**Seated stepper for four-limb rehabilitation**

**Who and why**
- Clinics treating patients after stroke, spinal injury or joint surgery.
- The patient sits and steps with hands and feet. One sound limb, or the machine, must be able to move the others.
- About 200 machines a year.

**Users and loads**
- Patients up to 135 kg, 1500 to 1900 mm tall.
- 1500 N on a pedal, 500 N on a handle along its stroke, 600 N on an armrest, 1200 N wherever someone steps on the base.

**Training**
- Stroke at least 300 mm at the hand and 170 mm at the foot. Short strokes must also work.
- Adjustable resistance, at least 60 W at 120 steps a minute.
- Assisted motion at 60 steps a minute, with a limp leg of 12 kg on a pedal and a limp arm of 3 kg on a handle.
- Whatever the software does, assistance must not push a hand with over 200 N or a foot with over 400 N.
- A weak leg needs sideways guidance at the thigh.

**Getting on and off**
- Transfer from a wheelchair on either side, with the seat held firm.
- Backrest opens to at least 140° from the seat.

**Safety**
- Patient and therapist can each stop all drives without software.
- After a stop or power cut the limbs are free, and the patient can be moved out.

**Limits**
- Parked, backrest upright: 1820 mm long, 875 mm wide.
- Mass 136 kg.
- 230 V, 50 Hz, through a detachable IEC C13 cord; rated power 450 W.
- Indoors, dry, wiped down daily.

# The design

## What the loads ask for

I take 1620 N on the seat: 135 kg is 1324 N, and people drop into seats. A 1500 N push on a pedal comes back through the backrest, so the seat's whole load path must carry it.

With a pivot near the floor, a limp leg lies up to 0.22 m ahead of it: 12 × 9.81 × 0.22 = 26 N m. On a drawn-out handle a limp arm lies up to 0.66 m behind it and adds 3 × 9.81 × 0.66 = 19 N m through the linkage. Assistance therefore needs about 45 N m.

## How the limbs move

| Question | Chosen | Rejected |
|---|---|---|
| Foot motion | Swinging levers | Crank: a 170 mm stroke needs an 85 mm throw, and a stiff knee must complete every turn |
| Left against right | Rocker and two rods | Bevel gears: 507 N m at 50 mm radius puts 10 kN on the same few teeth |
| Resistance | Eddy-current disc | Friction band: it wears, and grabs at low speed |
| Drive frame | One welded plate, one screwed | Two welded plates: endless belts cannot go on |

All levers share one axis, 75 mm above the floor. Each arm is joined to the opposite leg and swings 31°. With the handle pushed in, the hand stands 710 mm from the axis and travels 384 mm; the middle of the sole, at about 350 mm, travels about 190 mm. Nothing forces a full stroke.

## Two lever pairs on one shaft

The left arm and right leg are keyed to a 25 mm shaft of 42CrMo4. The left leg rides on the left arm's hub in two flanged bushes. The right arm's cheek runs on the shaft in a 6205 bearing. A 32 mm square bridge joins these two over the shaft, through openings in the tower plates.

The rods reach the leg levers at 192 mm on the left and 169 mm on the right. With these radii both sides have nearly the same ratio to the rocker, 1.96 to 2.34. The rocker is thus also the first step-up.

A handle drawn out 400 mm puts 500 N at 1.01 m from the pivot: 507 N m. The arm's knee lies 1.05 m from the line of that force. Its 40 × 3 tube has a section modulus of 3003 mm³, so 525 N m gives 175 MPa against the 355 MPa yield of S355.

## Resistance from slow legs

At 120 steps a minute a lever averages 62°/s, or 10 rpm, too slow for an eddy-current brake. Two belts, one reversed, drive a shaft through sprag freewheels, so every stroke turns it the same way. The chain is 2.07 × 56/28 × 220/40 = 23, and the disc runs at 235 rpm.

I estimate 3.1 N m from two 36 W magnets on a 254 mm disc. That is 3.1 × 24.6 rad/s = 76 W, and about 70 N m at the levers. The freewheels see 17 N m against a rating of 85.

## Assistance that gives way

| | Need | Available |
|---|---|---|
| Lever torque | 45 N m | Motor: 0.64 × 36 × 0.7 × 56/22 × 1.96 = 80 N m; clutch, 15 N m at most: 15 × 56/22 × 1.96 = 75 N m |
| Lever speed at 60 steps/min | 15.5° × π = 49°/s | 3000 rpm ÷ 214 = 84°/s at the slowest point |

The motor is a 200 W brushless worm gearmotor. A multi-disc clutch slips at 15 N m at most, new or run in, which is 75 to 89 N m at the levers; the 45 N m take 9 N m of it. The least it carries isn't specified yet. With no software involved, that is at most 126 N in the middle of the grip, 255 N at mid sole and about 360 N if only the heel bears on the pedal. Without current the clutch opens and the levers swing free. A resistor absorbs energy when the patient drives the motor.

## A seat that takes the push

Leg length varies by about 200 mm over these users. The seat travels 340 mm, which also makes room for boarding. It runs on two size 15 profile rails, moved by a self-locking 1500 N actuator. At rest this holds 1.5 × 1500 = 2250 N; one that held only 1500 N would have no margin over the rated pedal push. A slewing ring turns it 90° each way, with a latch every 45°.

With 1500 N on the backrest, 300 mm above its hinge, the moment arm to the recliner feet is 0.43 m. Each outer M12 stud takes 1500 × 0.43 ÷ 2 ÷ 0.096 m = 3.4 kN, or 3.5 kN with its direct share: 31 MPa in shear. Ribs carry the moment from the 4 mm seat base to the ring.

## Processes for 200 a year

| Pieces | Material | Process and what it asks |
|---|---|---|
| Floor pans, tower plates | S355 | Laser, pans also braked; plates drilled in one jig |
| Rails | S355 tube | Sawn, drilled |
| Arms | S355 tube, 40 × 3 | Mandrel bending; straights between bends |
| Leg levers | S355, 12 mm | Laser; bores finished afterwards |
| Foot plates | S355MC, 4 mm | Laser, then braked to 4 mm inside radius |
| Shafts | 42CrMo4 | Turned, hardened, ground |
| Housings, main pulley | Aluminium 6061 | Turned |
| Tower and nose shells | ABS V0, 3 mm | Vacuum formed; draft and large radii |
| Skirts, access panels | ABS, 3 mm | Laser; flat |
| Handle collars, liners | Acetal | Turned |
| Cushions | Polyurethane foam | Moulded with their own skin |

Injection tools for the large shells would serve too few machines. V0 sheet goes where mains and power electronics lie behind it.

Bearings, freewheels, belts, toothed pulleys, magnets, gearmotor, clutch, guides, actuator, slewing ring, recliners, supply and touch panel are bought.

## Stops and cables

Two stop buttons have two normally closed contacts each, in two separate loops. Either loop drops the power relay, clutch, lock and seat drive. A pull knob releases the actuator, so the seat can be pushed by hand.

Mains ends at an enclosed medical 24 V supply between the tower plates. Seat cables run along the floor, through a drag chain, up a steel duct and through the swivel's centre. Swivel stops keep them from winding up. The console cable climbs inside the mast.

## Building and servicing

1. Weld the rear bed and mill the guide seats; weld on front pan, tower and posts, then coat.
2. Build shafts, belts and motor on the left plate.
3. Fit the right plate over the drive; three tie spigots align its bearings.
4. Fit levers, rods and electrics; test uncovered.
5. Fit guides, seat carriage, skirts and tail, then swivel and seat, then front casing, pedals, arms and backrest.

A belt change means taking off the casing and levers on the right, and then the right plate.

## Check against the brief

| Target | Verdict |
|---|---|
| Strokes 300 and 170 mm | Met: 384 and about 190 mm |
| One limb moves the others | The linkage provides it; effort to be tested |
| Users 1500 to 1900 mm | Seat travels 340 mm, handles 400 mm; fit to be tested |
| 135 kg user | Rails: 810 N × 740 mm ÷ 4 gives about 42 MPa; whole seat to be tested |
| Pedal 1500 N | Axle: 1500 × 55 mm ÷ 1031 mm³ = 80 MPa. Foot plate estimated at 229 MPa for a push at the ball of the foot; to be tested. S235 would leave only 235 ÷ 229 = 1.03, so the plate is of S355MC, which takes its tight bends and gives 355 ÷ 229 = 1.55 |
| Handle 500 N | Arm 175 MPa; handle and clamp to be tested |
| Armrest 600 N | Stop screw: 600 × 220/28 = 4.7 kN, 129 MPa; to be tested |
| Deck 1200 N | Side bearers about 155 MPa over 550 mm; centre strip and tail to be tested |
| 60 W resistance | 76 W by estimate; to be tested |
| Assisted pace and limp limbs | Speed suffices: 84 against 49°/s. Torque isn't shown: the clutch's least must exceed 9 N m by what reversal takes, which has to be worked out; reversal to be tested with the clutch at its weakest |
| 200 N hand, 400 N foot | Met by the clutch's rating at the hand, 126 N, and at mid sole, 255 N. Open for the heel alone: a clutch of 20 N m would push with about 480 N; this one gives 480 × 15/20 = 360 N, and more if the shoe bears further back. To be measured at the heel at every pedal tilt; above 400 N the clutch must slip sooner |
| Thigh guidance | Sideways only; the friction hinge does not carry a leg's weight |
| Transfer, either side | Met: 90° each way, latched, with the seat run back, levers at mid stroke and that side's thigh support unplugged |
| Backrest 140° | Met: 160° |
| Stop and power cut | Circuits provide it; to be tested |
| 1820 × 875 mm | With levers at mid stroke and thigh supports pushed home: 1819 × 838 mm. Width met; length in doubt, as 1 mm is left for the tolerances of shells and frame. These have to be added up, and the tail shortened to suit. At the end of the stroke an arm reaches about 25 mm ahead of the nose |
| 136 kg | Missed: about 156 kg, 15% over. A question for the buyer: will 156 kg, plus wider feet, do? Losing 20 kg means a new frame, and a lighter machine tips sooner |
| 230 V, 450 W | The C14 inlet takes the cord. Motor, clutch, seat drive and panel take about 320 W together at 24 V, but about 390 W with the brake magnets, and the supply's loss comes on top. So 450 W is unproven until that loss is known or the controller bars magnets and motor from running together. The motor's peaks are to be tested |
| Wiped down daily | Coats, ABS and skinned foam can be wiped; gloves, straps and cuffs are plain fabric and must change to a coated one, with hook and loop tape only where they close |

Weak spots; the first must go, the second breaks no limit, the third is unsettled:
- The narrow base leaves legs and wheelchair room. By estimate, a side pull of about 250 N on a fully drawn-out handle can tip the empty machine, so a safe stance is missed. Front feet and rear wheels must stand further out, clear of arms and wheelchair; how far has to be worked out for a patient hauling on that handle, then tip-tested.
- Fully reclined with the seat right back, the machine is about 1.94 m long.
- The seat's H-bridge may run hot under lasting full current; its heating has to be calculated and tested, and a heat sink added if it needs one.

Not yet in the model that follows:
- Holding up its release: the wider stance.
- Holding it up too: the mass, until the buyer accepts it.
- Also missing: the coated fabric, the clutch's least torque, and a tail shortened for the tolerances.

design.py (build123d, millimetres) builds the pieces and their assembly, and ends with product, the parts list, where each made piece names the folder of its shop programs. Part 1 of 6:

FILE: design.py
"""Seated four-limb rehabilitation stepper. x runs to the rear, y to the machine's right; the origin is on the floor under the arm pivot."""
from functools import cache
from math import acos, asin, atan2, cos, degrees, dist, hypot, radians, sin, tan

from build123d import *


# Rated loads: user 135 kg, 1500 N on a pedal, 500 N on a handle, 600 N on an armrest, 1200 N on the deck.
LEFT, RIGHT = SIDES = (-1, 1)
PITCH = {3: 0.5, 4: 0.7, 5: 0.8, 6: 1, 8: 1.25, 10: 1.5, 12: 1.75}
TAP_DRILL = {3: 2.5, 4: 3.3, 5: 4.2, 6: 5, 8: 6.8, 10: 8.5, 12: 10.2}
CLEAR = {3: 3.4, 4: 4.5, 5: 5.5, 6: 6.6, 8: 9, 10: 11, 12: 13}
WELD_NUT = {5: (10, 4, 7, 0.7), 8: (14, 6.5, 10.5, 0.9)}  # DIN 929: flats, height, hole, pilot collar
NUT_HOLE = {d: size[2] for d, size in WELD_NUT.items()}
SUNK_HEAD = 13.44  # ISO 10642 M6
DOWEL_FIT, SPRING_PIN_OVER = 5.98, 0.08  # the reamed hole of a 6 m6 dowel; what a fitted spring pin keeps of its oversize

# Shells. An outline is a list of corners: (x, y) or (x, y, radius).
WALL, SEAM, BOND = 3, 0.5, 0.15
HEM_Z, HEM_Y, SIDE_LEAN = 25, 167, 4  # lower edge and lean of the base's sides
VALLEY, BAND_SLOPE, DECK_SLOPE = (105, 90), 21.5, 11  # the step-through
TAIL_START, TAIL_SLOPE = (836, 232), 15
NOSE = [(-612, -5), (160, -5), (160, 95), (-526, 364), (-612, 146, 500)]
NOSE_ROUND = 120
PANEL = [(-120, HEM_Z), (66, HEM_Z), (57, 90, 6), (-120, 158, 10)]
PANEL_PORT = (-72, 70)
NOSE_END = 116
TOWER = [(-540, 301), (106, 45), (-18, 695, 46), (-290, 615, 330)]
TOWER_Y, TOWER_ROUND, TOWER_FOOT = 95, 40, 36
MAST_BLEND, MAST_BLEND_W = [(0, 0), (6, 20.5), (4, 21), (-1.5, 2, 24), (-22, 2), (-22, 0)], 25
BAND = [(0, 162, 18), (-688, 145, NOSE_ROUND)]
BAND_H, LIP_H, STEP_H, HUMP_H = 26, 38, 44, 96
STEP_X = (-216, -52)
LEVER_SLOT = (-376, -300)
TRIM_L, TRIM_IN, DECK_H, DECK_ROUND = 741, 89.5, 36, 18
TAIL_TOP = [(1204, 0, 240), (1164, 140, 56), (900, HEM_Y, 600), (760, HEM_Y, 50)]
TAIL_FLARE = [(1213, 0, 700), (1180, 258, 85), (908, 208, 34)]
LEDGE_DROP = 45
TAIL_SEAM = [TAIL_START, (850, 188), (884, 120), (903, HEM_Z)]
TOWER_SCREWS = [(-305, 455), (-62, 435), (-20, 335), (-66, 624)]
NOSE_SCREWS = [(-450, 190), (-264, 77), (80, 57)]
PANEL_SCREWS = [(-108, 78), (-47, 115), (54, 52)]
SKIRT_SCREWS = [(290, 112), (785, 203), (859, 59)]
LEDGE_SCREWS, LEDGE_Y = (212, 252), 168
CONSOLE_AT, CONSOLE_LEAN = (-45, 832), 15
CONSOLE_W, CONSOLE_H, CONSOLE_HALF, CONSOLE_PORT = 220, 174, 15, (52, 0)
VESA = [(x, y) for x in (-37.5, 37.5) for y in (-17.5, 17.5)]  # VESA MIS-C mounting
DISPLAY = (190, 130, 2 * (CONSOLE_HALF - WALL) - BOND)

# Frame
PAN_Z, PAN_T = 26.5, 2.5
FLOOR = PAN_Z + PAN_T
PAN_X = (-560, 105, 1172)
PLATE_Y, PLATE_T = 44, 6
PLATE_OUT = PLATE_Y + PLATE_T
PLATE_TOP = 648
PLATE_FRONT = [(-28, PLATE_TOP), (-115, PLATE_TOP, 20), (-275, 590, 150), (-480, 345, 50), (-545, 200, 50)]
PLATE_END, PLATE_TAIL, PLATE_LIFT = 108, 200, 1  # the right plate is screwed on: it ends ahead of the rail and stands off the pan
TIE_D, SPIGOT_D, SPIGOT_L = 20, 14, 5
SILL_X, SILL_H, SILL_T, SILL_Z, SILL_SCREWS, LUG_SCREWS = 36, 30, 10, 45, (52, 94), (-520, -285, -90)  # the middle lug stands over the buffer bar
TIES = [(-505, 215), (-250, 570), (28, 230)]
RAIL, RAIL_WALL, RAIL_X = 40, 2, (110, 1135)
RAIL_Y, RAIL_TOP = PLATE_OUT + RAIL / 2, FLOOR + RAIL
FOOT_X, FOOT_Y, FOOT_BAR_W, FOOT_BAR_T = (-470, 300), 125, 30, 10
WHEEL_X, WHEEL_Y, WHEEL_D, WHEEL_W = 1040, 182, 100, 30
STRIP_POSTS, STRIP_LIFT, STRIP_T, STRIP_Y, STRIP_H = (55, 815), 18, 3, 77, 38  # the rear posts stand clear of the cutter that mills the guide seats
DECK_BEARER, DECK_BEARER_X, DECK_BEARER_Y, DECK_BRACKETS, DECK_BRACKET_T = (20, 30, 1.5), (40, 680), 123, (70, 620), 4
MAST_X, MAST_W, MAST_D, MAST_Z, MAST_FOOT_T = -72, 56, 36, 644, 10
MAST_SCREWS = [(x, MAST_Z - MAST_FOOT_T / 2) for x in (-80, -42)]
BUFFER_X, BUFFER_H, BUFFER_BAR_Y = -270, 15, 150
TREAD, TREAD_T, TREAD_POST_D, TREAD_POSTS = [(228, 100, 16), (12, 116, 8)], 5, 12, [(40, 96), (212, 86)]  # under the tail deck

# Shafts and bearings
PIVOT, ROCKER, CLUTCH, DISC, MOTOR = (0, 75), (-160, 370), (-355, 329), (-180, 162), (-100, 560)
SHAFT_D, SQUARE, KEY_W, KEY_H, KEY_SEAT = 25, 18, 8, 7, 4  # keys to DIN 6885
SQUARE_PLAY, TENON_PLAY = 0.05, 0.1  # off the rocker shaft's squares and the bridge's tenons; the end screws clamp both on their shoulders
BEARING_D, BEARING_W, BEARING_SEAT, JOURNAL_D, FIT_D = 52, 15, 51.98, 25.01, 25.02  # 6205 and freewheel CSK25: N7 seat; k5 under a bearing that runs, n6 under a freewheel
HOUSING_D, FLANGE_D, FLANGE_T, HOUSING_L, HOUSING_PCD = 60, 88, 6, 17, 74
BEARING_Y = PLATE_OUT + FLANGE_T - HOUSING_L
BEARING_OUT = BEARING_Y + BEARING_W
SPACER_D, WASHER_T = 33, 4
BUSH_D, BUSH_SEAT, BUSH_L, BUSH_FLANGE, BUSH_Y = 40, 44, 16, (53, 2), (62.3, 122)  # flanged bushes ISO 3547, under the left leg lever
PIVOT_FLANGE_L, BUSH_JOURNAL, BUSH_OVER = 78, BUSH_D - 0.04, 0.06  # the seat is H7; a wrapped bush brings its own oversize
ENCODER_Y, ENCODER_SCREW_Y = -26, 10
PULLEY_W, BELT_W, BELT_T = 24, 20, 3
TRACKS = (-25, 0, 25)  # the three planes in which belts run
BIG_TEETH, BIG_D, FREEWHEEL_TEETH, FREEWHEEL_D, SMALL_TEETH, SMALL_D, CLUTCH_D = 56, 141.2, 28, 69.9, 22, 54.6, 32  # HTD 8M
FREEWHEEL_Y = (-33, -8)
MAIN_D, RIBBED_D, RIB_PITCH, RIBS = 220, 40, 2.34, 8  # ribbed belt PJ
TENSIONER_D, TENSIONER, TENSION_TRAVEL = 40, (-236, 195), 26  # ribbed belt: its path runs from 953 to 978
IDLERS, IDLER_TRAVEL, FORWARD_IDLER = [(-383, 402), (-425, 290)], 12, (-284, 385)  # pitch paths: reversing belt 994 to 1008, forward belt 741 to 749
DISC_D, DISC_T, DISC_PCD, SENSE_R, AIR_GAP = 254, 4, 54, 70, 1
MAGNET_AT, MAGNET_HOLES = (-252, 90), [(-18, 18), (18, -18)]
MOTOR_PCD, MOTOR_SLANT, MOTOR_BOLTS = 65, -17.5, [(x, y) for x in (-54, 54) for y in (-30, 30)]
CLUTCH_TAB, CLUTCH_HOLE, MOTOR_TRAVEL = (-62, 0), 100, 8
MOTOR_SHAFT_D, MOTOR_SHAFT_L, MOTOR_KEY_R = 14, 134, 9
CLUTCH_HUB_D, CLUTCH_SCREW_Z = 30, 5 - MOTOR_SHAFT_L  # the clutch slides onto the gearmotor's shaft, and a set screw bears on the key
LOCK_R, LOCK_RISE, LOCK_SLANT, LOCK_HOLES = 130, (-3, 7, 17), 48, [(x, y) for x in (-29, 29) for y in (-14, 14)]
LOCK_BARREL_D, LOCK_BARREL_WALL, LOCK_BARREL_L, LOCK_NOSE_T = 35, 1.5, 44, 8
READ_HEAD = (52, 75)

# Levers
SPREAD, SWING = 19.5, 31  # the left arm stands SPREAD behind the right
STROKE = ((-SWING - SPREAD) / 2, (SWING - SPREAD) / 2)
LEVER_Y, LEVER_T, ARC_R = 104, 12, (232, 288)  # leg levers
LEVER_OUT = LEVER_Y + LEVER_T
ROD_PINS = {LEFT: (192, 9), RIGHT: (169, 4)}  # radius and rise; they give both sides the same ratio to the rocker, 1.96 at mid stroke and 2.34 at most
ROD_Y, ROD_L, ROD_END_L, ROD_SPACER_D, BALL_W = 77, 188, 43, 32, 14
ROCKER_R, ROCKER_RISE, ROCKER_DROOP, ROCKER_Y, ROCKER_T = 85, -10, 7, 60, 10
ROCKER_RELIEF, ROCKER_RELIEF_X, ROCKER_BOSS_D = 3, 24, 15
BRIDGE, TENON, BRIDGE_R, BRIDGE_RISE = 32, 28, 64, 80
CHEEK_Y, CHEEK_T, HUB_FLANGE_T = 118, 20, 8
FACE_Y = CHEEK_Y + CHEEK_T  # where the arms bolt on
ARM_FLANGE_D, ARM_FLANGE_T, ARM_PCD, PIVOT_FLANGE_T = 84, 10, 68, 12
ARM_D, ARM_WALL, ARM_Y, KNEE_Y, HANDLE_Y, ARM_SLOPE = 40, 3, 260, 320, 220, 21.5  # the lower run rises and splays, clear of the floor and the pedal
COLLAR_AT = (26, 636)  # from the pivot
ARM_KNEE, ARM_TOP_L, ARM_BENDS, COLLAR_SEAT, COLLAR_L = (-342, 192), 650, (75, 95, 95), 50, 78
HANDLE_D, HANDLE_WALL, HANDLE_HOLE = 30, 2.5, 8
HANDLE_X, HANDLE_TRAVEL, HANDLE_STEP, HANDLE_TWIST, PLUG_PIN = (-446, 90), 400, 25, 20, 11
LINER_X = HANDLE_X[0] + HANDLE_TRAVEL
KEY_SCREW_X, DOG_D, DOG_L, GROOVE_W, GROOVE_DEPTH = 25, 4, 3, 4.2, 1.3  # a dog point in a groove keeps the tube's holes in line with the clamp
CAM_AT, CAM_ROLL, CAM_OPEN, CAM_R, CAM_THROW, CAM_PAST, CAM_W, CAM_BORE = (-19, -41), 45, 90, 8, 6.5, 2, 15, 6.1
CAM_TOP, CAM_OVER = CAM_AT[1] + CAM_THROW + CAM_R, hypot(CAM_THROW, CAM_PAST) - CAM_THROW
CLICK_X, CLICK_R, CLICK_D, CLICK_L, CLICK_BALL, CLICK_STROKE = CAM_AT[0] + 2 * HANDLE_STEP, 16.5, 10, 12, 8.5, 3  # a sprung ball drops into a hole when another lies under the clamp
PLUNGER_D, PLUNGER_L, PLUNGER_GUIDE_D, PLUNGER_GUIDE_L = 11, 13, 15, 8.5
STACK_D, STACK_L, CAP_L, CAP_PROUD = 8, 4.5, 4, 1  # ten disc springs, 6 long when free, press with 210 N
CLAMP_LUG_Y, CLAMP_LUG_T, CLAMP_LUG_BEVEL = 12, 4, 60
HANDLE_PLATE_T, TWIST_R, TWIST_STOP_R, BRACKET_T, TWIST_STROKE = 6, 38, 23, 6, 5
GRIP_KNEE, GRIP_RAKE, GRIP_REACH, GRIP_D, GRIP_L = -42, 31, 64, 36, 122
GLOVE_T, GLOVE_BAND_W, GLOVE_WRAP, GLOVE_TAB = 4, 25, 358, 120

# Pedals, from the axle: x toward the heel, z out of the sole
PEDAL_AT, PEDAL_SLOPE, PEDAL_TILTS = (-178, 232), 54, (-15, -7.5, 0, 8)  # at every tilt a pedal stays 25 or more off the casing and the arm
AXLE_D, AXLE_END_D, AXLE_BOSS_R, AXLE_PLAY = 22, 12, 19, 0.8
SOLE, TILT_R, TILT_RISE, TILT_STROKE, TILT_HOLE = 20, 85, -16, 8, 8.3
HEAD_T, FOOT_PLATE_W, FOOT_PLATE_T, FOOT_PLATE_BEND, FOOT_PLATE_TOE = 15, 110, 4, 4, -147
PEDAL_Y = LEVER_OUT + HEAD_T
TRAY_Y = PEDAL_Y + FOOT_PLATE_W / 2
PEDAL_OUT = PEDAL_Y + FOOT_PLATE_W + BOND + WALL
PEDAL_COVER = [(78, 60, 15), (-157, 60, 15), (-157, -25, 45), (-95, -81, 200), (23, -141, 25), (70, -106, 20)]
PEDAL_CREASE = [(67, -1, 8), (-111, -55, 8), (-87, -77, 100), (22, -132, 18), (62, -102, 14)]
TRAY, TRAY_TOE, TONGUE = [(74, 65, 50), (-202, 65, 36)], -190, (-174, 40)
STRAP_X, STRAP_W, STRAP_T, STRAP_Y, STRAP_H, STRAP_SCREW_Y = (-46, -118), 50, 2, 54, 64, 28
STRAP_BEND, STRAP_END, STRAP_PLATE_Y, STRAP_PLATE_T = 36, 18, 40, 2

# Seat
SEAT_TRAVEL, SWIVEL_X = (-150, 190), 500
GUIDE_X, GUIDE_L, GUIDE_Y, GUIDE_H, GUIDE_PITCH = 195, 640, 63, 28, 60  # size 15 profile rail
GUIDE_W, GUIDE_BAR, GUIDE_BAR_OFFSET, SKIM = 15, (18, 6), -1, 1  # SKIM is milled off the guides' seats and the carriage after welding
GUIDE_Z = RAIL_TOP + GUIDE_BAR[1] - SKIM
BLOCK_X, BLOCK_HOLES = (388, 612), 26
CARRIAGE_X, CARRIAGE_Z, CARRIAGE_T, LAND_Y = (350, 638), GUIDE_Z + GUIDE_H - SKIM, 6, 44
PEDESTAL_X, PEDESTAL_Y, PEDESTAL_T, INDEX_Z, INDEX_T, INDEX_R = (350, 620), 83, 4, 296, 8, 112
PEDESTAL_OUT, PEDESTAL_SCREW = PEDESTAL_Y + PEDESTAL_T, (543, 226)
PEDESTAL_HEMS, APRON_Z, APRON_T = (224, 278), (200, 244), 3  # the front and back plates stay 25 or more over the channel strip
DUCT, DUCT_X, DUCT_Z, DUCT_MITRE = (20, 8, 1), 572, (112, 284), 60  # in the pedestal's right side
DUCT_MOUTH = DUCT[1] * tan(radians(DUCT_MITRE))
CHAIN_W, CHAIN_H, CHAIN_BORE, CHAIN_R, CHAIN_Y, CHAIN_END_T = 21, 12.5, (15, 10), 28, 32.5, 2  # drag chain
CHAIN_X, CHAIN_LOOP_X = 610, 749  # its fixed end and the centre of its loop, which moves half as far as the seat
CHAIN_FOOT_SCREWS, CHAIN_HEAD_SCREWS = [(CHAIN_X - x, CHAIN_Y) for x in (26, 14)], [(CARRIAGE_X[1] - 9, CHAIN_Y + 6 * s) for s in SIDES]
SWIVEL, SWIVEL_STOP_R, SWIVEL_STOP_D, SWIVEL_STOP_L = 90, 130, 12, 20
ACTUATOR_X, ACTUATOR_Z, LUG_Y, LUG_T = (490, 1150), (FLOOR + CARRIAGE_Z) / 2, 13, 6
PULL_AT, PULL_D, PULL_STROKE, PULL_PORT = (832, 108), 12, 15, 22  # the knob of the actuator's quick release, on the right
RING_PCD = (100, 158)  # slewing ring
BASE_X, BASE_Y, BASE_Z, BASE_T, BASE_BEND = (324, 685), 239, 328, 4, 6
BASE_TOP = BASE_Z + BASE_T
BEARER_Y, SEAT_BOLTS, SEAT_PAN_T = 130, (352, 660), 3
SEAT_PAN_Z = BASE_TOP + RAIL
BEARER_X, BEARER_Z = (332, 677), BASE_TOP + RAIL / 2
CROSS_RIB_T, SEAT_RIB_T, SEAT_RIB_Y, SEAT_RIB_PORT = 3, 4, 35.5, 490  # they take the backrest's moment to the slewing ring
RELEASE_AT, RELEASE_D, RELEASE_Y, RELEASE_H, LATCH_T, SPRING_X = (528, BEARER_Z), 22, 300, 90, 12, -168
SWITCH_AT, SWITCH_HOLE, BELT_BOLT = (462, 350), 12.1, (610, 392)
LEAF_BOLTS, LEAF_BOLT_D, LEAF_BOLT_L, LEAF_BOLT_THREAD = [(x, 355) for x in (558, 606, 654)], 12, 28, 19  # 3.5 kN on the outer ones at the rated pedal load
FLANGE_SCREW, SEAT_STOP_AT = (501, 352), (510, 358)
SEAT_ROWS = [(300, 200, 68, 66), (350, 222, 80, 74), (450, 228, 92, 74), (560, 226, 98, 68), (640, 218, 86, 66), (704, 208, 74, 66)]  # x, half width, bolster, middle
BOLSTER_SEAM, SEAM_DIP = 0.58, 3  # the seam between a bolster and the middle panel, as a share of the half width
BACK_AT, BACK_LEAN, BACK_X, BACK_PAN_T, EAR_Y, EAR_T = (695, 465), 21, 16, 2, 230, 4
BEAM, BEAM_Z = (25, 40, 2.5), 115  # the backrest's frame lies in its cushion
HOOP_D, HOOP_WALL, HOOP_BEND, HOOP_Y, HOOP_TOP = 25, 2.5, 50, 135, 420
BACK_ROWS = [(-20, 208, 56, 52), (90, 218, 98, 66), (170, 219, 92, 62), (280, 204, 62, 48), (390, 182, 60, 52), (466, 166, 56, 52)]
EAR_BOLT_R, EAR_BOLT_RISE, EAR_BOLT_SPREAD = (55, 92), 55, 30  # three M10 a side, 2.3 kN on each at the rated pedal load
RECLINE, LEAF_T, RECLINER_HEX, RECLINER_PIN_Y = (-10, 49), 5, 8, 218.5
ARMREST_AT, ARMREST_RISE, ARMREST_Y, ARMREST_T = (-19, 126), -1.5, 231, 6  # in the backrest
ARMREST = [(-264, 14, 13), (-205, -32, 30), (-95, -44, 200), (36, -54, 55), (50, 22, 16), (-20, 38, 150), (-130, 36, 400)]
STOP_R, ROLLER_X, ROLLER_Y = 28, (-187, -118), 247
STUD_D, MOUNT_T, ARMREST_HUB_L = 16, 8, 14
SHELF_X, SHELF_Z, SHELF_W, SHELF_T = (-220, -16), 3, 36, 3  # inside the armrest pad
ARMREST_W, ARMREST_SEAM = 46, [(-216, 4), (-90, 19), (34, 10)]
MOUNT_Y, STUD_END = EAR_Y - EAR_T - MOUNT_T, ARMREST_Y + ARMREST_T + ARMREST_HUB_L + 0.5

# Thigh supports: left, right
THIGH_X, THIGH_Y, THIGH_Z, LINK = 395, 360, 225, (25, 15)
SOCKET_Y, SOCKET_Z, SOCKET_KNOB_Y = (PEDESTAL_OUT, 167), INDEX_Z - 10, 145
THIGH_OUT, THIGH_DROP, THIGH_REACH, CUFF_TURN = (0, 46), (0, 68), (255, 185), (0, 90)
THIGH_LIFT = ((-37, 95), (0, 163))
SLEEVE, SLEEVE_X, THIGH_ROD_D, THIGH_ROD_L, KNUCKLE_T, STEM_L = 28, (-105, 14), 16, 240, 28, 92
LIFT_STUD_D, LIFT_WASHER_T, LINK_SCREW_AT = 10, 1.6, 12
CUFF_R, CUFF_T, CUFF_W, CUFF_BAND_T = 68, 8, 104, 4

# Electrics
SUPPLY_AT, SUPPLY_HOLES = (-425, 98), [(x, y) for x in (-75, 75) for y in (-25, 25)]
BOARD_AT, BOARD, BOARD_HOLES, STANDOFF_L = (-420, 150), (130, 100, 1.6), [(x, y) for x in (-60, 60) for y in (-45, 45)], 10
DRIVER_AT, DRIVER_HOLES = (-420, 205), [(-54, 0), (54, 0)]
RELAY_AT, RELAY_HOLES = (-345, 120), [(0, -30), (0, 30)]
RESISTOR_AT, RESISTOR_HOLES = (-280, 165), [(x, y) for x in (-18.5, 18.5) for y in (-17.5, 17.5)]  # housing size HS100; the right tower plate is its heat sink
INLET_AT, INLET = (-400, 72), (48, 28)
EARTH_STUDS, EARTH_AT = [(-448, 80), (-448, 115)], (-500, 70)  # in the front pan and on the right tower plate, each on a bare pad 16 across
STOP_AT, STOP_HOLE = (580, 27), 22.5  # up the tower's rear face, and to the right; 22 mm panel hole, IEC 60947-5-1
PLUGS = {"console": (-42, 40), "stop": (-25, 40), "clutch": (-11, 40), "relay": (3, 40), "driver": (20, 40), "supply": (42, 40), "left magnet": (57, 20), "right magnet": (57, 7), "lock": (57, -6),
         "seat": (57, -24), "encoder": (40, -42), "switches": (22, -42), "speed": (5, -42), "swivel": (-10, -42), "seat stop": (-34, 28)}  # on the board
CABLE_PORTS, PORT_D = [(-310, 60), (-325, 172), (-205, 480)], 30


# ---------------------------------------------------------------- Places and sketch helpers

def polar(r, rise):
    """A point r ahead of a pivot, raised by an angle."""
    return (-r * cos(radians(rise)), r * sin(radians(rise)))


def shifted(points, by, turn=0):
    c, s = cos(radians(turn)), sin(radians(turn))
    return [(by[0] + c * x - s * y, by[1] + s * x + c * y) for x, y in points]


def circle_of(pcd, count=4, start=45, centre=(0, 0)):
    return shifted([polar(pcd / 2, start + 360 * k / count) for k in range(count)], centre)


def square_of(pitch, centre=(0, 0)):
    return shifted([(a * pitch / 2, b * pitch / 2) for a in SIDES for b in SIDES], centre)


def pitched(at, angle=0, y=0):
    """A frame at (x, z), turned about y: its top goes to the rear."""
    return Location((at[0], y, at[1]), (0, angle, 0))


def across(at, y, side=LEFT, turn=0):
    """A frame at (x, z) whose z points to that side of the machine."""
    return Location(Plane((at[0], y, at[1]), x_dir=(1, 0, 0), z_dir=(0, side, 0))) * Rot(0, 0, turn)


def upright(side, y, thickness):
    """Stands a plate, drawn as seen from the left, with its inner face y from the middle."""
    return across((0, 0), side * y + thickness * (side == RIGHT))


def on_side(at, side, depth=0):
    """A frame on the base's leaning side, z outward."""
    y = HEM_Y - (at[1] - HEM_Z) * tan(radians(SIDE_LEAN))
    return Location(Plane((at[0], side * y, at[1]), x_dir=(1, 0, 0), z_dir=(0, side * cos(radians(SIDE_LEAN)), sin(radians(SIDE_LEAN))))) * Pos(0, 0, -depth)


def leaning(side, depth=0):
    """Lays a sheet of one wall's thickness, drawn by up_side, into the base's side."""
    return on_side((0, HEM_Z), side, depth) * (Pos(0, 0, -WALL) if side == LEFT else Rot(180, 0, 0))


def up_side(corners):
    """Heights above the floor as lengths up the leaning side."""
    return [(x, (z - HEM_Z) / cos(radians(SIDE_LEAN)), *r) for x, z, *r in corners]


def both_sides(half):
    """Closes a half outline, given from the rear to the front, by its mirror image."""
    return half + [(x, -y, *r) for x, y, *r in reversed(half) if y]


def oblong(x0, x1, y0, y1, r=0):
    return [(x0, y0, r), (x1, y0, r), (x1, y1, r), (x0, y1, r)]


def outline(corners, insets=None, wall=0):
    """A face with rounded corners. insets move the side after each corner in; wall is the part of them that all sides share."""
    count = len(corners)
    insets = insets or [0] * count
    points = [Vector(*c[:2]) for c in corners]
    hand = 1 if sum(points[k - 1].cross(points[k]).Z for k in range(count)) > 0 else -1
    ways = [(points[(k + 1) % count] - points[k]).normalized() for k in range(count)]
    bends = []
    for k, corner in enumerate(corners):
        a, b = ways[k - 1], ways[k]
        turn = atan2(a.cross(b).Z, a.dot(b))
        tip = points[k] + (b * insets[k - 1] - a * insets[k]) * (hand / sin(turn))
        r = corner[2] - min(insets[k - 1], insets[k], key=lambda inset: abs(inset - wall)) * (1 if turn * hand > 0 else -1) if any(corner[2:]) else 0
        reach = r * tan(abs(turn) / 2)
        bends.append((tip - a * reach, tip + (b - a).normalized() * (r / cos(turn / 2) - r), tip + b * reach))
    edges = []
    for before, bend in zip(bends[-1:] + bends, bends):
        if (bend[0] - before[2]).length > 1e-6:
            edges.append(Edge.make_line(before[2], bend[0]))
        if (bend[2] - bend[0]).length > 1e-6:
            edges.append(Edge.make_three_point_arc(*bend))
    face = Face(Wire(edges))
    return face if face.normal_at().Z > 0 else -face


def folded(line, thickness, radius):
    """The section of a bent sheet. line is its outside, and turns left at each bend; a corner may bring its own inside radius."""
    points = [Vector(*p[:2]) for p in line]
    normals = [Vector(0, 0, 1).cross(b - a).normalized() for a, b in zip(points, points[1:])]
    inner = [p + (a + b) * (thickness / (1 + a.dot(b))) for p, a, b in zip(points, normals[:1] + normals, normals + normals[-1:])]
    radii = [0, *(p[2] if p[2:] else radius for p in line[1:-1]), 0]
    return outline([(p.X, p.Y, r and r + thickness) for p, r in zip(points, radii)] + [(p.X, p.Y, r) for p, r in zip(inner, radii)][::-1])


def turned(*corners):
    """The half section of a round piece, from corners (diameter, z) or (diameter, z, chamfer)."""
    points, line = [Vector(c[0] / 2, 0, c[1]) for c in corners], []
    for k, (p, c) in enumerate(zip(points, corners)):
        line += [p + (q - p).normalized() * c[2] for q in (points[k - 1], points[(k + 1) % len(points)])] if c[2:] else [p]
    return Face(Wire.make_polygon(line))


def ring(bore, d, length, edge=0.3):
    return turned((bore, 0, edge), (d, 0, edge), (d, length, edge), (bore, length, edge))


def centre_line(points, radii):
    """Straights and bends through the corners of a bent bar."""
    points, edges = [Vector(p) for p in points], []
    start = points[0]
    for before, tip, after, r in zip(points, points[1:], points[2:], radii):
        a, b = (tip - before).normalized(), (after - tip).normalized()
        half = acos(a.dot(b)) / 2
        edges += [Edge.make_line(start, tip - a * r * tan(half)), Edge.make_tangent_arc(tip - a * r * tan(half), a, tip + b * r * tan(half))]
        start = tip + b * r * tan(half)
    return Wire([*edges, Edge.make_line(start, points[-1])])


def holes(points, d, mode=Mode.SUBTRACT):
    with Locations(*points):
        Circle(d / 2, mode=mode)


def windows(radius, *corner_lists):
    for corners in corner_lists:
        add(outline([(*c[:2], radius) for c in corners]), mode=Mode.SUBTRACT)


def bores(places, d, depth):
    """Round holes that go down the z of each place."""
    with Locations(*places):
        Cylinder(d / 2, depth, align=HANGING, mode=Mode.SUBTRACT)


def drilled(places, d, depth):
    """Blind holes that end in the drill's point."""
    with Locations(*places):
        add(Solid.revolve(turned((0, 0), (d, 0), (d, -depth), (0, -depth - 0.3 * d)), 360, Axis.Z), mode=Mode.SUBTRACT)


def tapped(places, d, depth):
    bores(places, d, depth)
    drilled(places, TAP_DRILL[d], depth + 3 * PITCH[d])


def keyway(length):
    """The keyway of a hub, toward +x."""
    extrude(outline(oblong(0, SHAFT_D / 2 + 3.3, -KEY_W / 2, KEY_W / 2)), length, both=True, mode=Mode.SUBTRACT)


def key_seat(z, length):
    with BuildSketch(Plane.YZ.offset(SHAFT_D / 2 - KEY_SEAT)) as seat:
        with Locations((0, z)):
            SlotOverall(length, KEY_W, rotation=90)
    return seat.sketch


def square_end(z, size):
    """What is milled off a shaft or bar to leave its square."""
    with BuildSketch(Plane.XY.offset(z)) as waste:
        Circle(size)
        Rectangle(size, size, mode=Mode.SUBTRACT)
    return waste.sketch


def mound(corners, draft, top, edge, wall=0, below=15, rounded=None):
    """A drafted body on an outline at z = 0, up to a height or a plane, with its top edge rounded. With wall: the room inside it."""
    drafts = draft if isinstance(draft, list) else [draft] * len(corners)
    top = (top if isinstance(top, Plane) else Plane.XY.offset(top)).offset(-wall)
    high = max(top.z_dir.dot(top.origin - Vector(*c[:2])) / top.z_dir.Z for c in corners) + 1
    with BuildPart() as body:
        loft([outline(corners, [z * tan(radians(a)) + wall / cos(radians(a)) for a in drafts], wall).moved(Pos(0, 0, z)) for z in (-below, high)], ruled=True)
        split(bisect_by=top, keep=Keep.BOTTOM)
        rim = [e for e in body.edges() if all(abs(top.to_local_coords(e @ t).Z) < 1e-3 for t in (0, 0.5, 1))]
        fillet(list(filter(rounded, rim)), edge - wall)
    return body.part


def handed(side):
    """Turns the left-hand piece being built into the right-hand one."""
    if side == RIGHT:
        mirror(about=Plane.XZ, mode=Mode.REPLACE)


STANDING, HANGING = (Align.CENTER, Align.CENTER, Align.MIN), (Align.CENTER, Align.CENTER, Align.MAX)
FLIP, ALONG_X = Rot(180, 0, 0), Rot(0, 90, 0)
ORIGIN = (0, 0)
BAND_FRAME, DECK_FRAME, TAIL_FRAME = pitched(VALLEY, BAND_SLOPE), pitched(VALLEY, -DECK_SLOPE), pitched(TAIL_START, -TAIL_SLOPE)
INTO_BAND = BAND_FRAME.inverse()
STOP_FRAME = pitched(TOWER[1], degrees(atan2(TOWER[2][1] - TOWER[1][1], TOWER[1][0] - TOWER[2][0]))) * Rot(-3, 0, 0) * Pos(-STOP_AT[0], STOP_AT[1], 0)
TOWER_RISE = (TOWER[2][1] - TOWER[3][1]) / (TOWER[2][0] - TOWER[3][0])
BLEND_FRAME = pitched((MAST_X - 1, TOWER[2][1] + (MAST_X - 1 - TOWER[2][0]) * TOWER_RISE), -degrees(atan2(TOWER_RISE, 1)))
TRIM_HALF = (on_side(VALLEY, RIGHT).position.Y - TRIM_IN) / 2
TRIM_TAPER = (on_side(TAIL_START, RIGHT).position.Y - on_side(VALLEY, RIGHT).position.Y) / dist(VALLEY, TAIL_START) / 2
CONSOLE_FRAME = pitched(CONSOLE_AT, 90 - CONSOLE_LEAN)  # z toward the patient
HANDLE_FRAME = pitched(COLLAR_AT, -ARM_SLOPE)  # in the arm: x along its upper straight
BRACKET_X = HANDLE_X[1] + HANDLE_PLATE_T
GRIP_FRAME = pitched((BRACKET_X, GRIP_KNEE), GRIP_RAKE) * Pos(GRIP_REACH, 0, BRACKET_T)
BACK_FRAME = pitched(BACK_AT, BACK_LEAN)
ARMREST_FRAME = BACK_FRAME * pitched(ARMREST_AT, ARMREST_RISE)
BRIDGE_AT, TILT_PIN = polar(BRIDGE_R, BRIDGE_RISE), polar(TILT_R, TILT_RISE)
LOCK_AT = shifted([polar(LOCK_R, LOCK_RISE[0] + SPREAD)], PIVOT)[0]
LEAF_HOLES = [polar(-EAR_BOLT_R[0], s * EAR_BOLT_SPREAD) for s in SIDES] + [(EAR_BOLT_R[1], 0)]  # in a recliner's arm
EAR_BOLTS = shifted(LEAF_HOLES, ORIGIN, 180 - EAR_BOLT_RISE)
PLATE_SCREWS = [(x, SILL_Z) for x in LUG_SCREWS + SILL_SCREWS]
UNIT_SCREWS = shifted(DRIVER_HOLES, DRIVER_AT) + shifted(RELAY_HOLES, RELAY_AT) + shifted(RESISTOR_HOLES, RESISTOR_AT)  # in the right tower plate
TREAD_Z = DECK_H - WALL - BOND - TREAD_T
TREAD_SCREWS = [(x, s * y) for x, y in TREAD_POSTS for s in SIDES]
SENSOR_AT = (DISC[0] + SENSE_R, DISC[1])
GUIDE_SCREWS = [GUIDE_X + 10 + GUIDE_PITCH * k for k in range(11)]
SEAT_FIXINGS = [(x, s * BEARER_Y) for x in SEAT_BOLTS for s in SIDES]
BLOCK_SCREWS = [p for x in BLOCK_X for s in SIDES for p in square_of(BLOCK_HOLES, (x, s * GUIDE_Y))]


# ---------------------------------------------------------------- Shells: ABS, flat or vacuum-formed. Each body, less its wall, is the forming tool.

@cache
def tower_body(wall):
    return mound(TOWER, 3, TOWER_Y, TOWER_ROUND, wall).moved(INTO_BAND * across(ORIGIN, 0))


def mast_notch():
    return outline(oblong(MAST_X - 1, MAST_X + MAST_D + 1, PLATE_TOP - 10, 720, 11))


def make_tower_shell(side):
    with BuildPart() as shell:
        add(tower_body(0))
        add(tower_body(WALL), mode=Mode.SUBTRACT)
        split(bisect_by=Plane.XY.offset(TOWER_FOOT))
        split(bisect_by=Plane.XZ.offset(SEAM / 2))
        extrude(mast_notch().moved(INTO_BAND * across(ORIGIN, 0)), MAST_W / 2 + 1, mode=Mode.SUBTRACT)
        bores([INTO_BAND * across(p, -TOWER_Y) for p in TOWER_SCREWS], CLEAR[5], WALL)
        handed(side)
        if side == RIGHT:
            bores([INTO_BAND * STOP_FRAME * Pos(0, 0, 1)], STOP_HOLE, WALL + 2)  # for the therapist's stop button
    return shell.part


def make_left_tower_shell():
    return make_tower_shell(LEFT)


def make_right_tower_shell():
    return make_tower_shell(RIGHT)


def make_mast_blend():
    """Runs a tower shell's top up into the mast; a bonded piece, too narrow to be drawn from the sheet"""
    with BuildPart() as blend:
        extrude(outline(MAST_BLEND), MAST_BLEND_W)
    return blend.part


@cache
def nose_body(wall):
    side = Plane(across(ORIGIN, 0).inverse() * on_side((0, HEM_Z), LEFT))
    return mound(NOSE, 3, side, NOSE_ROUND, wall, rounded=lambda e: (e @ 0.5).X < -500).moved(INTO_BAND * across(ORIGIN, 0))


def nose_offcuts(side):
    """Below the hem, behind the rear edge and round the access panel; on the right also the mains inlet's window."""
    (x0, _), (x1, _), rear, front = PANEL
    hem = [(-640, HEM_Z, 11), (x0 - 1, HEM_Z), (front[0] - 1, front[1] + 2, 11), (rear[0] + 2, rear[1] + 3, 11), (x1 + 2, HEM_Z), (NOSE_END - 1, HEM_Z), (VALLEY[0] - 8, 132, 11), (190, 132, 11), (190, -30, 11), (-640, -30, 11)]
    inlet = oblong(INLET_AT[0] - 32, INLET_AT[0] + 32, INLET_AT[1] - 22, INLET_AT[1] + 22, 11)
    return [outline(hem)] + [outline(inlet)] * (side == RIGHT)


def make_nose_shell(side):
    with BuildPart() as shell:
        add(nose_body(0))
        add(nose_body(WALL), mode=Mode.SUBTRACT)
        split(bisect_by=Plane.XY, keep=Keep.BOTTOM)
        split(bisect_by=Plane.XZ.offset(SEAM / 2))
        for offcut in nose_offcuts(side):
            extrude(offcut.moved(INTO_BAND * across(ORIGIN, 0)), 200, mode=Mode.SUBTRACT)
        bores([INTO_BAND * on_side(p, LEFT, -1) for p in NOSE_SCREWS], CLEAR[5], WALL + 2)
        handed(side)
    return shell.part


def make_left_nose_shell():
    return make_nose_shell(LEFT)


def make_right_nose_shell():
    return make_nose_shell(RIGHT)


@cache
def band_body(wall):
    with BuildPart() as body:
        add(mound(both_sides(BAND), [5, 5, 5, 17], BAND_H, 14, wall))
        add(mound(oblong(-664, -18, -TOWER_Y - 9, TOWER_Y + 9, 46), 3, LIP_H, 5, wall))  # lip round the tower
        add(mound(oblong(*STEP_X, -153, 153, 20), 6, STEP_H, 10, wall))  # step over the yoke
        add(mound(oblong(STEP_X[0] - 12, STEP_X[1] - 48, -114, 114, 20), [3, 12, 3, 12], HUMP_H, 12, wall))  # heel guard
    return body.part


def band_window():
    """The opening for the tower, and the slot of the leg lever"""
    y, (x0, x1) = -TOWER_Y - 1, LEVER_SLOT
    return outline([(-28, 20, 8), (-657, 20, 8), (-657, y, 36), (x0, y), (x0, -LEVER_OUT - 5, 8), (x1, -LEVER_OUT - 5, 8), (x1, y), (-28, y, 36)])


def make_band(side):
    with BuildPart() as band:
        add(band_body(0))
        add(band_body(WALL), mode=Mode.SUBTRACT)
        split(bisect_by=Plane.XY.offset(BOND))
        split(bisect_by=Plane.XZ.offset(SEAM / 2))
        extrude(band_window(), HUMP_H + 1, mode=Mode.SUBTRACT)
        handed(side)
    return band.part


def make_left_band():
    return make_band(LEFT)


def make_right_band():
    return make_band(RIGHT)


def make_access_panel():
    with BuildPart() as panel:
        with BuildSketch():
            add(outline(up_side(PANEL)))
            holes(up_side([PIVOT]), ARM_D + 10)
            holes(up_side([PANEL_PORT]), 24)
            holes(up_side(PANEL_SCREWS), CLEAR[5])
            Rectangle(ARM_D + 2, 2 * (PIVOT[1] - HEM_Z), mode=Mode.SUBTRACT)  # drops over the arm
        extrude(amount=WALL)
    return panel.part


def make_skirt(side):
    with BuildPart() as skirt:
        with BuildSketch():
            add(outline(up_side([(NOSE_END + 1, HEM_Z), (VALLEY[0] + 1, VALLEY[1] + 0.2), *TAIL_SEAM])))
            holes(up_side(SKIRT_SCREWS), CLEAR[5])
            if side == RIGHT:
                holes(up_side([PULL_AT]), PULL_PORT)
        extrude(amount=WALL)
    return skirt.part


def make_left_skirt():
    return make_skirt(LEFT)


def make_right_skirt():
    return make_skirt(RIGHT)


def trim_body(wall):
    corners = [(x, side * (TRIM_HALF + x * TRIM_TAPER), r) for x, side, r in oblong(2, TRIM_L + 50, *SIDES, 23)]
    return mound(corners, [4, 4, 4, 17], DECK_H, DECK_ROUND, wall)


def make_deck_trim():
    with BuildPart() as trim:
        add(trim_body(0))
        add(trim_body(WALL), mode=Mode.SUBTRACT)
        split(bisect_by=Plane.XY.offset(BOND))
        split(bisect_by=Plane.YZ.offset(TRIM_L), keep=Keep.BOTTOM)
    return trim.part


def tail_tier(half, drafts, height, edge, wall):
    top = Plane(Pos(0, 0, -HEM_Z) * TAIL_FRAME).offset(height)
    return mound(both_sides(half), drafts + drafts[-2::-1], top, edge, wall, below=90).moved(Pos(0, 0, HEM_Z))


@cache
def tail_body(wall):
    with BuildPart() as body:
        add(tail_tier(TAIL_TOP, [18, SIDE_LEAN, SIDE_LEAN, SIDE_LEAN], 0, 7, wall))
        add(tail_tier(TAIL_FLARE, [10, 7, -6], -LEDGE_DROP, 22, wall))
    return body.part


def tail_offcut():
    return outline([(TAIL_START[0] + 1, 260, 11), *((x + 1, z, 11) for x, z in TAIL_SEAM), (TAIL_SEAM[-1][0] + 1, -70, 11), (700, -70, 11), (700, 260, 11)])


def tread_window():
    """Under the tail deck: the cover drops over the tread"""
    (rear, narrow, _), (_, wide, _) = TREAD
    return outline(both_sides([(rear + 2, narrow + 3, 12), (-20, wide + 5, 12)]))


def make_tail_cover():
    with BuildPart() as cover:
        add(tail_body(0))
        add(tail_body(WALL), mode=Mode.SUBTRACT)
        split(bisect_by=Plane.XY.offset(HEM_Z))
        extrude(Plane.XZ * tail_offcut(), 300, both=True, mode=Mode.SUBTRACT)
        extrude(tread_window().moved(TAIL_FRAME), WALL + 1, both=True, mode=Mode.SUBTRACT)
        bores([TAIL_FRAME * Pos(x, s * LEDGE_Y, 1 - LEDGE_DROP) for x in LEDGE_SCREWS for s in SIDES], CLEAR[5], WALL + 2)
    return cover.part


def tail_deck_body(wall):
    return tail_tier(TAIL_TOP, [18, SIDE_LEAN, SIDE_LEAN, SIDE_LEAN], DECK_H + WALL, DECK_ROUND + WALL, wall + WALL).moved(TAIL_FRAME.inverse()).split(Plane.XY.offset(-15))


def make_tail_deck():
    with BuildPart() as deck:
        add(tail_deck_body(0))
        add(tail_deck_body(WALL), mode=Mode.SUBTRACT)
        split(bisect_by=Plane.XY.offset(BOND))
        split(bisect_by=Plane.YZ.offset(1))
    return deck.part


def console_body(wall):
    return mound(oblong(-CONSOLE_H / 2, CONSOLE_H / 2, -CONSOLE_W / 2, CONSOLE_W / 2, 16), 3, CONSOLE_HALF, 7, wall)


def console_window():
    return outline(oblong(-46, 46, -79, 79, 6))


def make_console_back():
    with BuildPart() as back:
        add(console_body(0))
        add(console_body(WALL), mode=Mode.SUBTRACT)
        split(bisect_by=Plane.XY.offset(SEAM / 2))
        bores([Pos(*p, CONSOLE_HALF) for p in VESA], CLEAR[4], WALL)
        bores([Pos(*CONSOLE_PORT, CONSOLE_HALF)], 16, WALL)  # cable way
    return back.part


def make_console_front():
    with BuildPart() as front:
        add(console_body(0))
        add(console_body(WALL), mode=Mode.SUBTRACT)
        split(bisect_by=Plane.XY.offset(SEAM / 2))
        extrude(console_window(), CONSOLE_HALF, mode=Mode.SUBTRACT)
    return front.part


@cache
def pedal_cover_body(wall):
    depth = PEDAL_OUT - TRAY_Y
    with BuildPart() as body:
        add(mound(PEDAL_COVER, 3, depth, 6, wall))
        add(mound(PEDAL_CREASE, 3, 10, 6, wall, below=5).moved(Pos(0, 0, depth - 6)))
    return body.part.moved(across(ORIGIN, -TRAY_Y))


def make_pedal_cover(side):
    with BuildPart() as cover:
        add(pedal_cover_body(0))
        add(pedal_cover_body(WALL), mode=Mode.SUBTRACT)
        split(bisect_by=Plane.XZ.offset(TRAY_Y))
        split(bisect_by=Plane.XY.offset(SOLE - FOOT_PLATE_T - 1), keep=Keep.BOTTOM)
        bores([across(ORIGIN, -PEDAL_OUT)], AXLE_END_D + 0.5, WALL)
        handed(side)
    return cover.part


def make_left_pedal_cover():
    return make_pedal_cover(LEFT)


def make_right_pedal_cover():
    return make_pedal_cover(RIGHT)


TRAY_RIM = pitched((0, SOLE + 46), -6) * FLIP  # the rim rises to a heel cup


def tray_body(wall):
    return mound(both_sides(TRAY), [3, 4, 3, 8], Plane(TRAY_RIM.inverse() * Pos(0, 0, SOLE) * FLIP), 7, wall)


def make_pedal_tray():
    with BuildPart() as tray:
        add(tray_body(0))
        add(tray_body(WALL), mode=Mode.SUBTRACT)
        split(bisect_by=Plane.XY)
        split(bisect_by=Plane.YZ.offset(TRAY_TOE))  # open at the toe, so that a long shoe lies flat
        bores([TRAY_RIM.inverse() * Pos(x, s * STRAP_SCREW_Y, SOLE + WALL + 1) for x in STRAP_X for s in SIDES], CLEAR[5], WALL + 2)
    return tray.part


# ---------------------------------------------------------------- Frame

def pan_section(x):
    foot, top = (on_side((0, z), RIGHT, WALL).position for z in (PAN_Z + WALL * sin(radians(SIDE_LEAN)), 230))
    return Plane.YZ.offset(x) * folded([(-top.Y, top.Z), (-foot.Y, PAN_Z), (foot.Y, PAN_Z), (top.Y, top.Z)], PAN_T, 4)


def trim_flanges(waste, sides=SIDES):
    for side in sides:
        extrude(waste.moved(leaning(side, WALL)), 12, both=True, mode=Mode.SUBTRACT)

def make_front_pan():
    with BuildPart() as pan:
        extrude(pan_section(PAN_X[0]), PAN_X[1] - PAN_X[0])
        trim_flanges(outline(up_side([(-570, 0), (-472, 0), (-472, 104, 20), (-460, 201, 8), (-434, 201, 8), (-380, 104, 20), (-90, 104, 10), (-60, 126, 8), (-37, 126, 4), (-37, 108, 6), (-46, 92, 20), (-46, 0),
                                      (45, 0), (45, 70, 4), (110, 70), (110, 240), (-570, 240)])))
        trim_flanges(outline(oblong(-INLET[0] / 2, INLET[0] / 2, -INLET[1] / 2, INLET[1] / 2)).moved(Pos(*up_side([INLET_AT])[0])), [RIGHT])  # IEC 60320 C14 module
        with BuildSketch():
            for s in SIDES:
                add(outline([(-472, s * 152), (-472, s * 170), (-570, s * 170), (-570, s * 85)]))
            holes([(FOOT_X[0], s * FOOT_Y) for s in SIDES], 12, Mode.ADD)
            holes([(BUFFER_X, s * (LEVER_Y + LEVER_T / 2)) for s in SIDES], 8, Mode.ADD)
        extrude(amount=FLOOR, mode=Mode.SUBTRACT)
        bores([on_side(p, s, WALL) for p in NOSE_SCREWS + PANEL_SCREWS for s in SIDES], NUT_HOLE[5], PAN_T + 1)
        bores([on_side(PANEL_PORT, s, WALL) for s in SIDES], NUT_HOLE[8], PAN_T + 1)
    return pan.part


def make_rear_pan():
    with BuildPart() as pan:
        extrude(pan_section(PAN_X[1]), PAN_X[2] - PAN_X[1])
        trim_flanges(outline(up_side([(100, 70), (250, 70, 10), (275, 122, 6), (305, 122, 6), (330, 70, 10), (720, 70, 10), (770, 215, 6), (800, 215, 6), (876, 62, 10), (876, 0), (1200, 0), (1200, 240), (100, 240)])))
        with BuildSketch():
            for s in SIDES:
                add(outline([(876, s * 150), (1200, s * 110), (1200, s * 170), (876, s * 170)]))
                add([outline(oblong(*span, s * 96, s * 140, 15)) for span in ((200, 270), (340, 850))])
                add([outline(oblong(*span, s * (RAIL_Y - 12), s * (RAIL_Y + 12), 10)) for span in ((340, 580), (610, 850), (880, 1080))])  # under the rail
            holes([(FOOT_X[1], s * FOOT_Y) for s in SIDES], 12, Mode.ADD)
            holes(CHAIN_FOOT_SCREWS, 3, Mode.ADD)
        extrude(amount=FLOOR, mode=Mode.SUBTRACT)
        bores([on_side(p, s, WALL) for p in SKIRT_SCREWS for s in SIDES], NUT_HOLE[5], PAN_T + 1)
        bores([on_side(PULL_AT, RIGHT, WALL)], PULL_D + 0.3, PAN_T + 1)
    return pan.part


def tower_plate(foot):
    """What the two tower plates share; foot is the outline along the floor and up the rear."""
    with BuildSketch() as plate:
        add(outline([*foot, (90, 84, 20), (78, 112, 20), *PLATE_FRONT, (PLATE_FRONT[-1][0], foot[0][1])]))
        holes(TIES, SPIGOT_D)
        for axis in (PIVOT, ROCKER, CLUTCH, DISC):
            holes([axis], HOUSING_D + 0.2)
            holes(circle_of(HOUSING_PCD, centre=axis), 6)
        add(outline([(-44, 160, 6), (-34, 113, 4), (0, 122, 45), (34, 113, 4), (44, 160, 6)]), mode=Mode.SUBTRACT)  # the bridge swings here
        windows(15, [(-295, 234), (-5, 205), (-30, 302), (-285, 302)], oblong(-100, -45, 325, 410), [(-508, 245), (-320, 228), (-320, 268), (-450, 272), (-450, 356)],
                [(-170, 432), (-92, 432), (-45, 478), (-170, 490)], [(-345, 476), (-234, 476), (-234, 548), (-286, 548)], oblong(-222, -182, 510, 588),
                oblong(-485, -375, 48, 90), oblong(-466, -376, 110, 190), oblong(-530, -494, 138, 192))
        holes(CABLE_PORTS, PORT_D)
        holes(shifted(MAGNET_HOLES, MAGNET_AT), CLEAR[6])
    return plate.sketch


def make_left_tower_plate():
    with BuildPart() as plate:
        with BuildSketch():
            add(tower_plate([(PLATE_TAIL, FLOOR), (PLATE_TAIL, 62), (125, 62, 20)]))
            windows(15, oblong(-262, -220, 325, 448), oblong(-210, -62, 46, 80), oblong(-124, -62, 96, 140))
            with Locations(MOTOR):
                SlotCenterToCenter(MOTOR_TRAVEL, 80, rotation=90 + MOTOR_SLANT, mode=Mode.SUBTRACT)
            with Locations(*IDLERS):
                SlotCenterToCenter(IDLER_TRAVEL, 12.2, mode=Mode.SUBTRACT)
            with Locations(FORWARD_IDLER):
                SlotCenterToCenter(TENSION_TRAVEL, 12.2, rotation=90, mode=Mode.SUBTRACT)
            holes(shifted(MOTOR_BOLTS, MOTOR, MOTOR_SLANT), 6)
            holes([SENSOR_AT], 12)
            holes(shifted(SUPPLY_HOLES, SUPPLY_AT) + shifted([(0, -10), (0, 10)], READ_HEAD), CLEAR[4])
            holes(shifted(BOARD_HOLES, BOARD_AT), 3)
        extrude(amount=PLATE_T)
    return plate.part
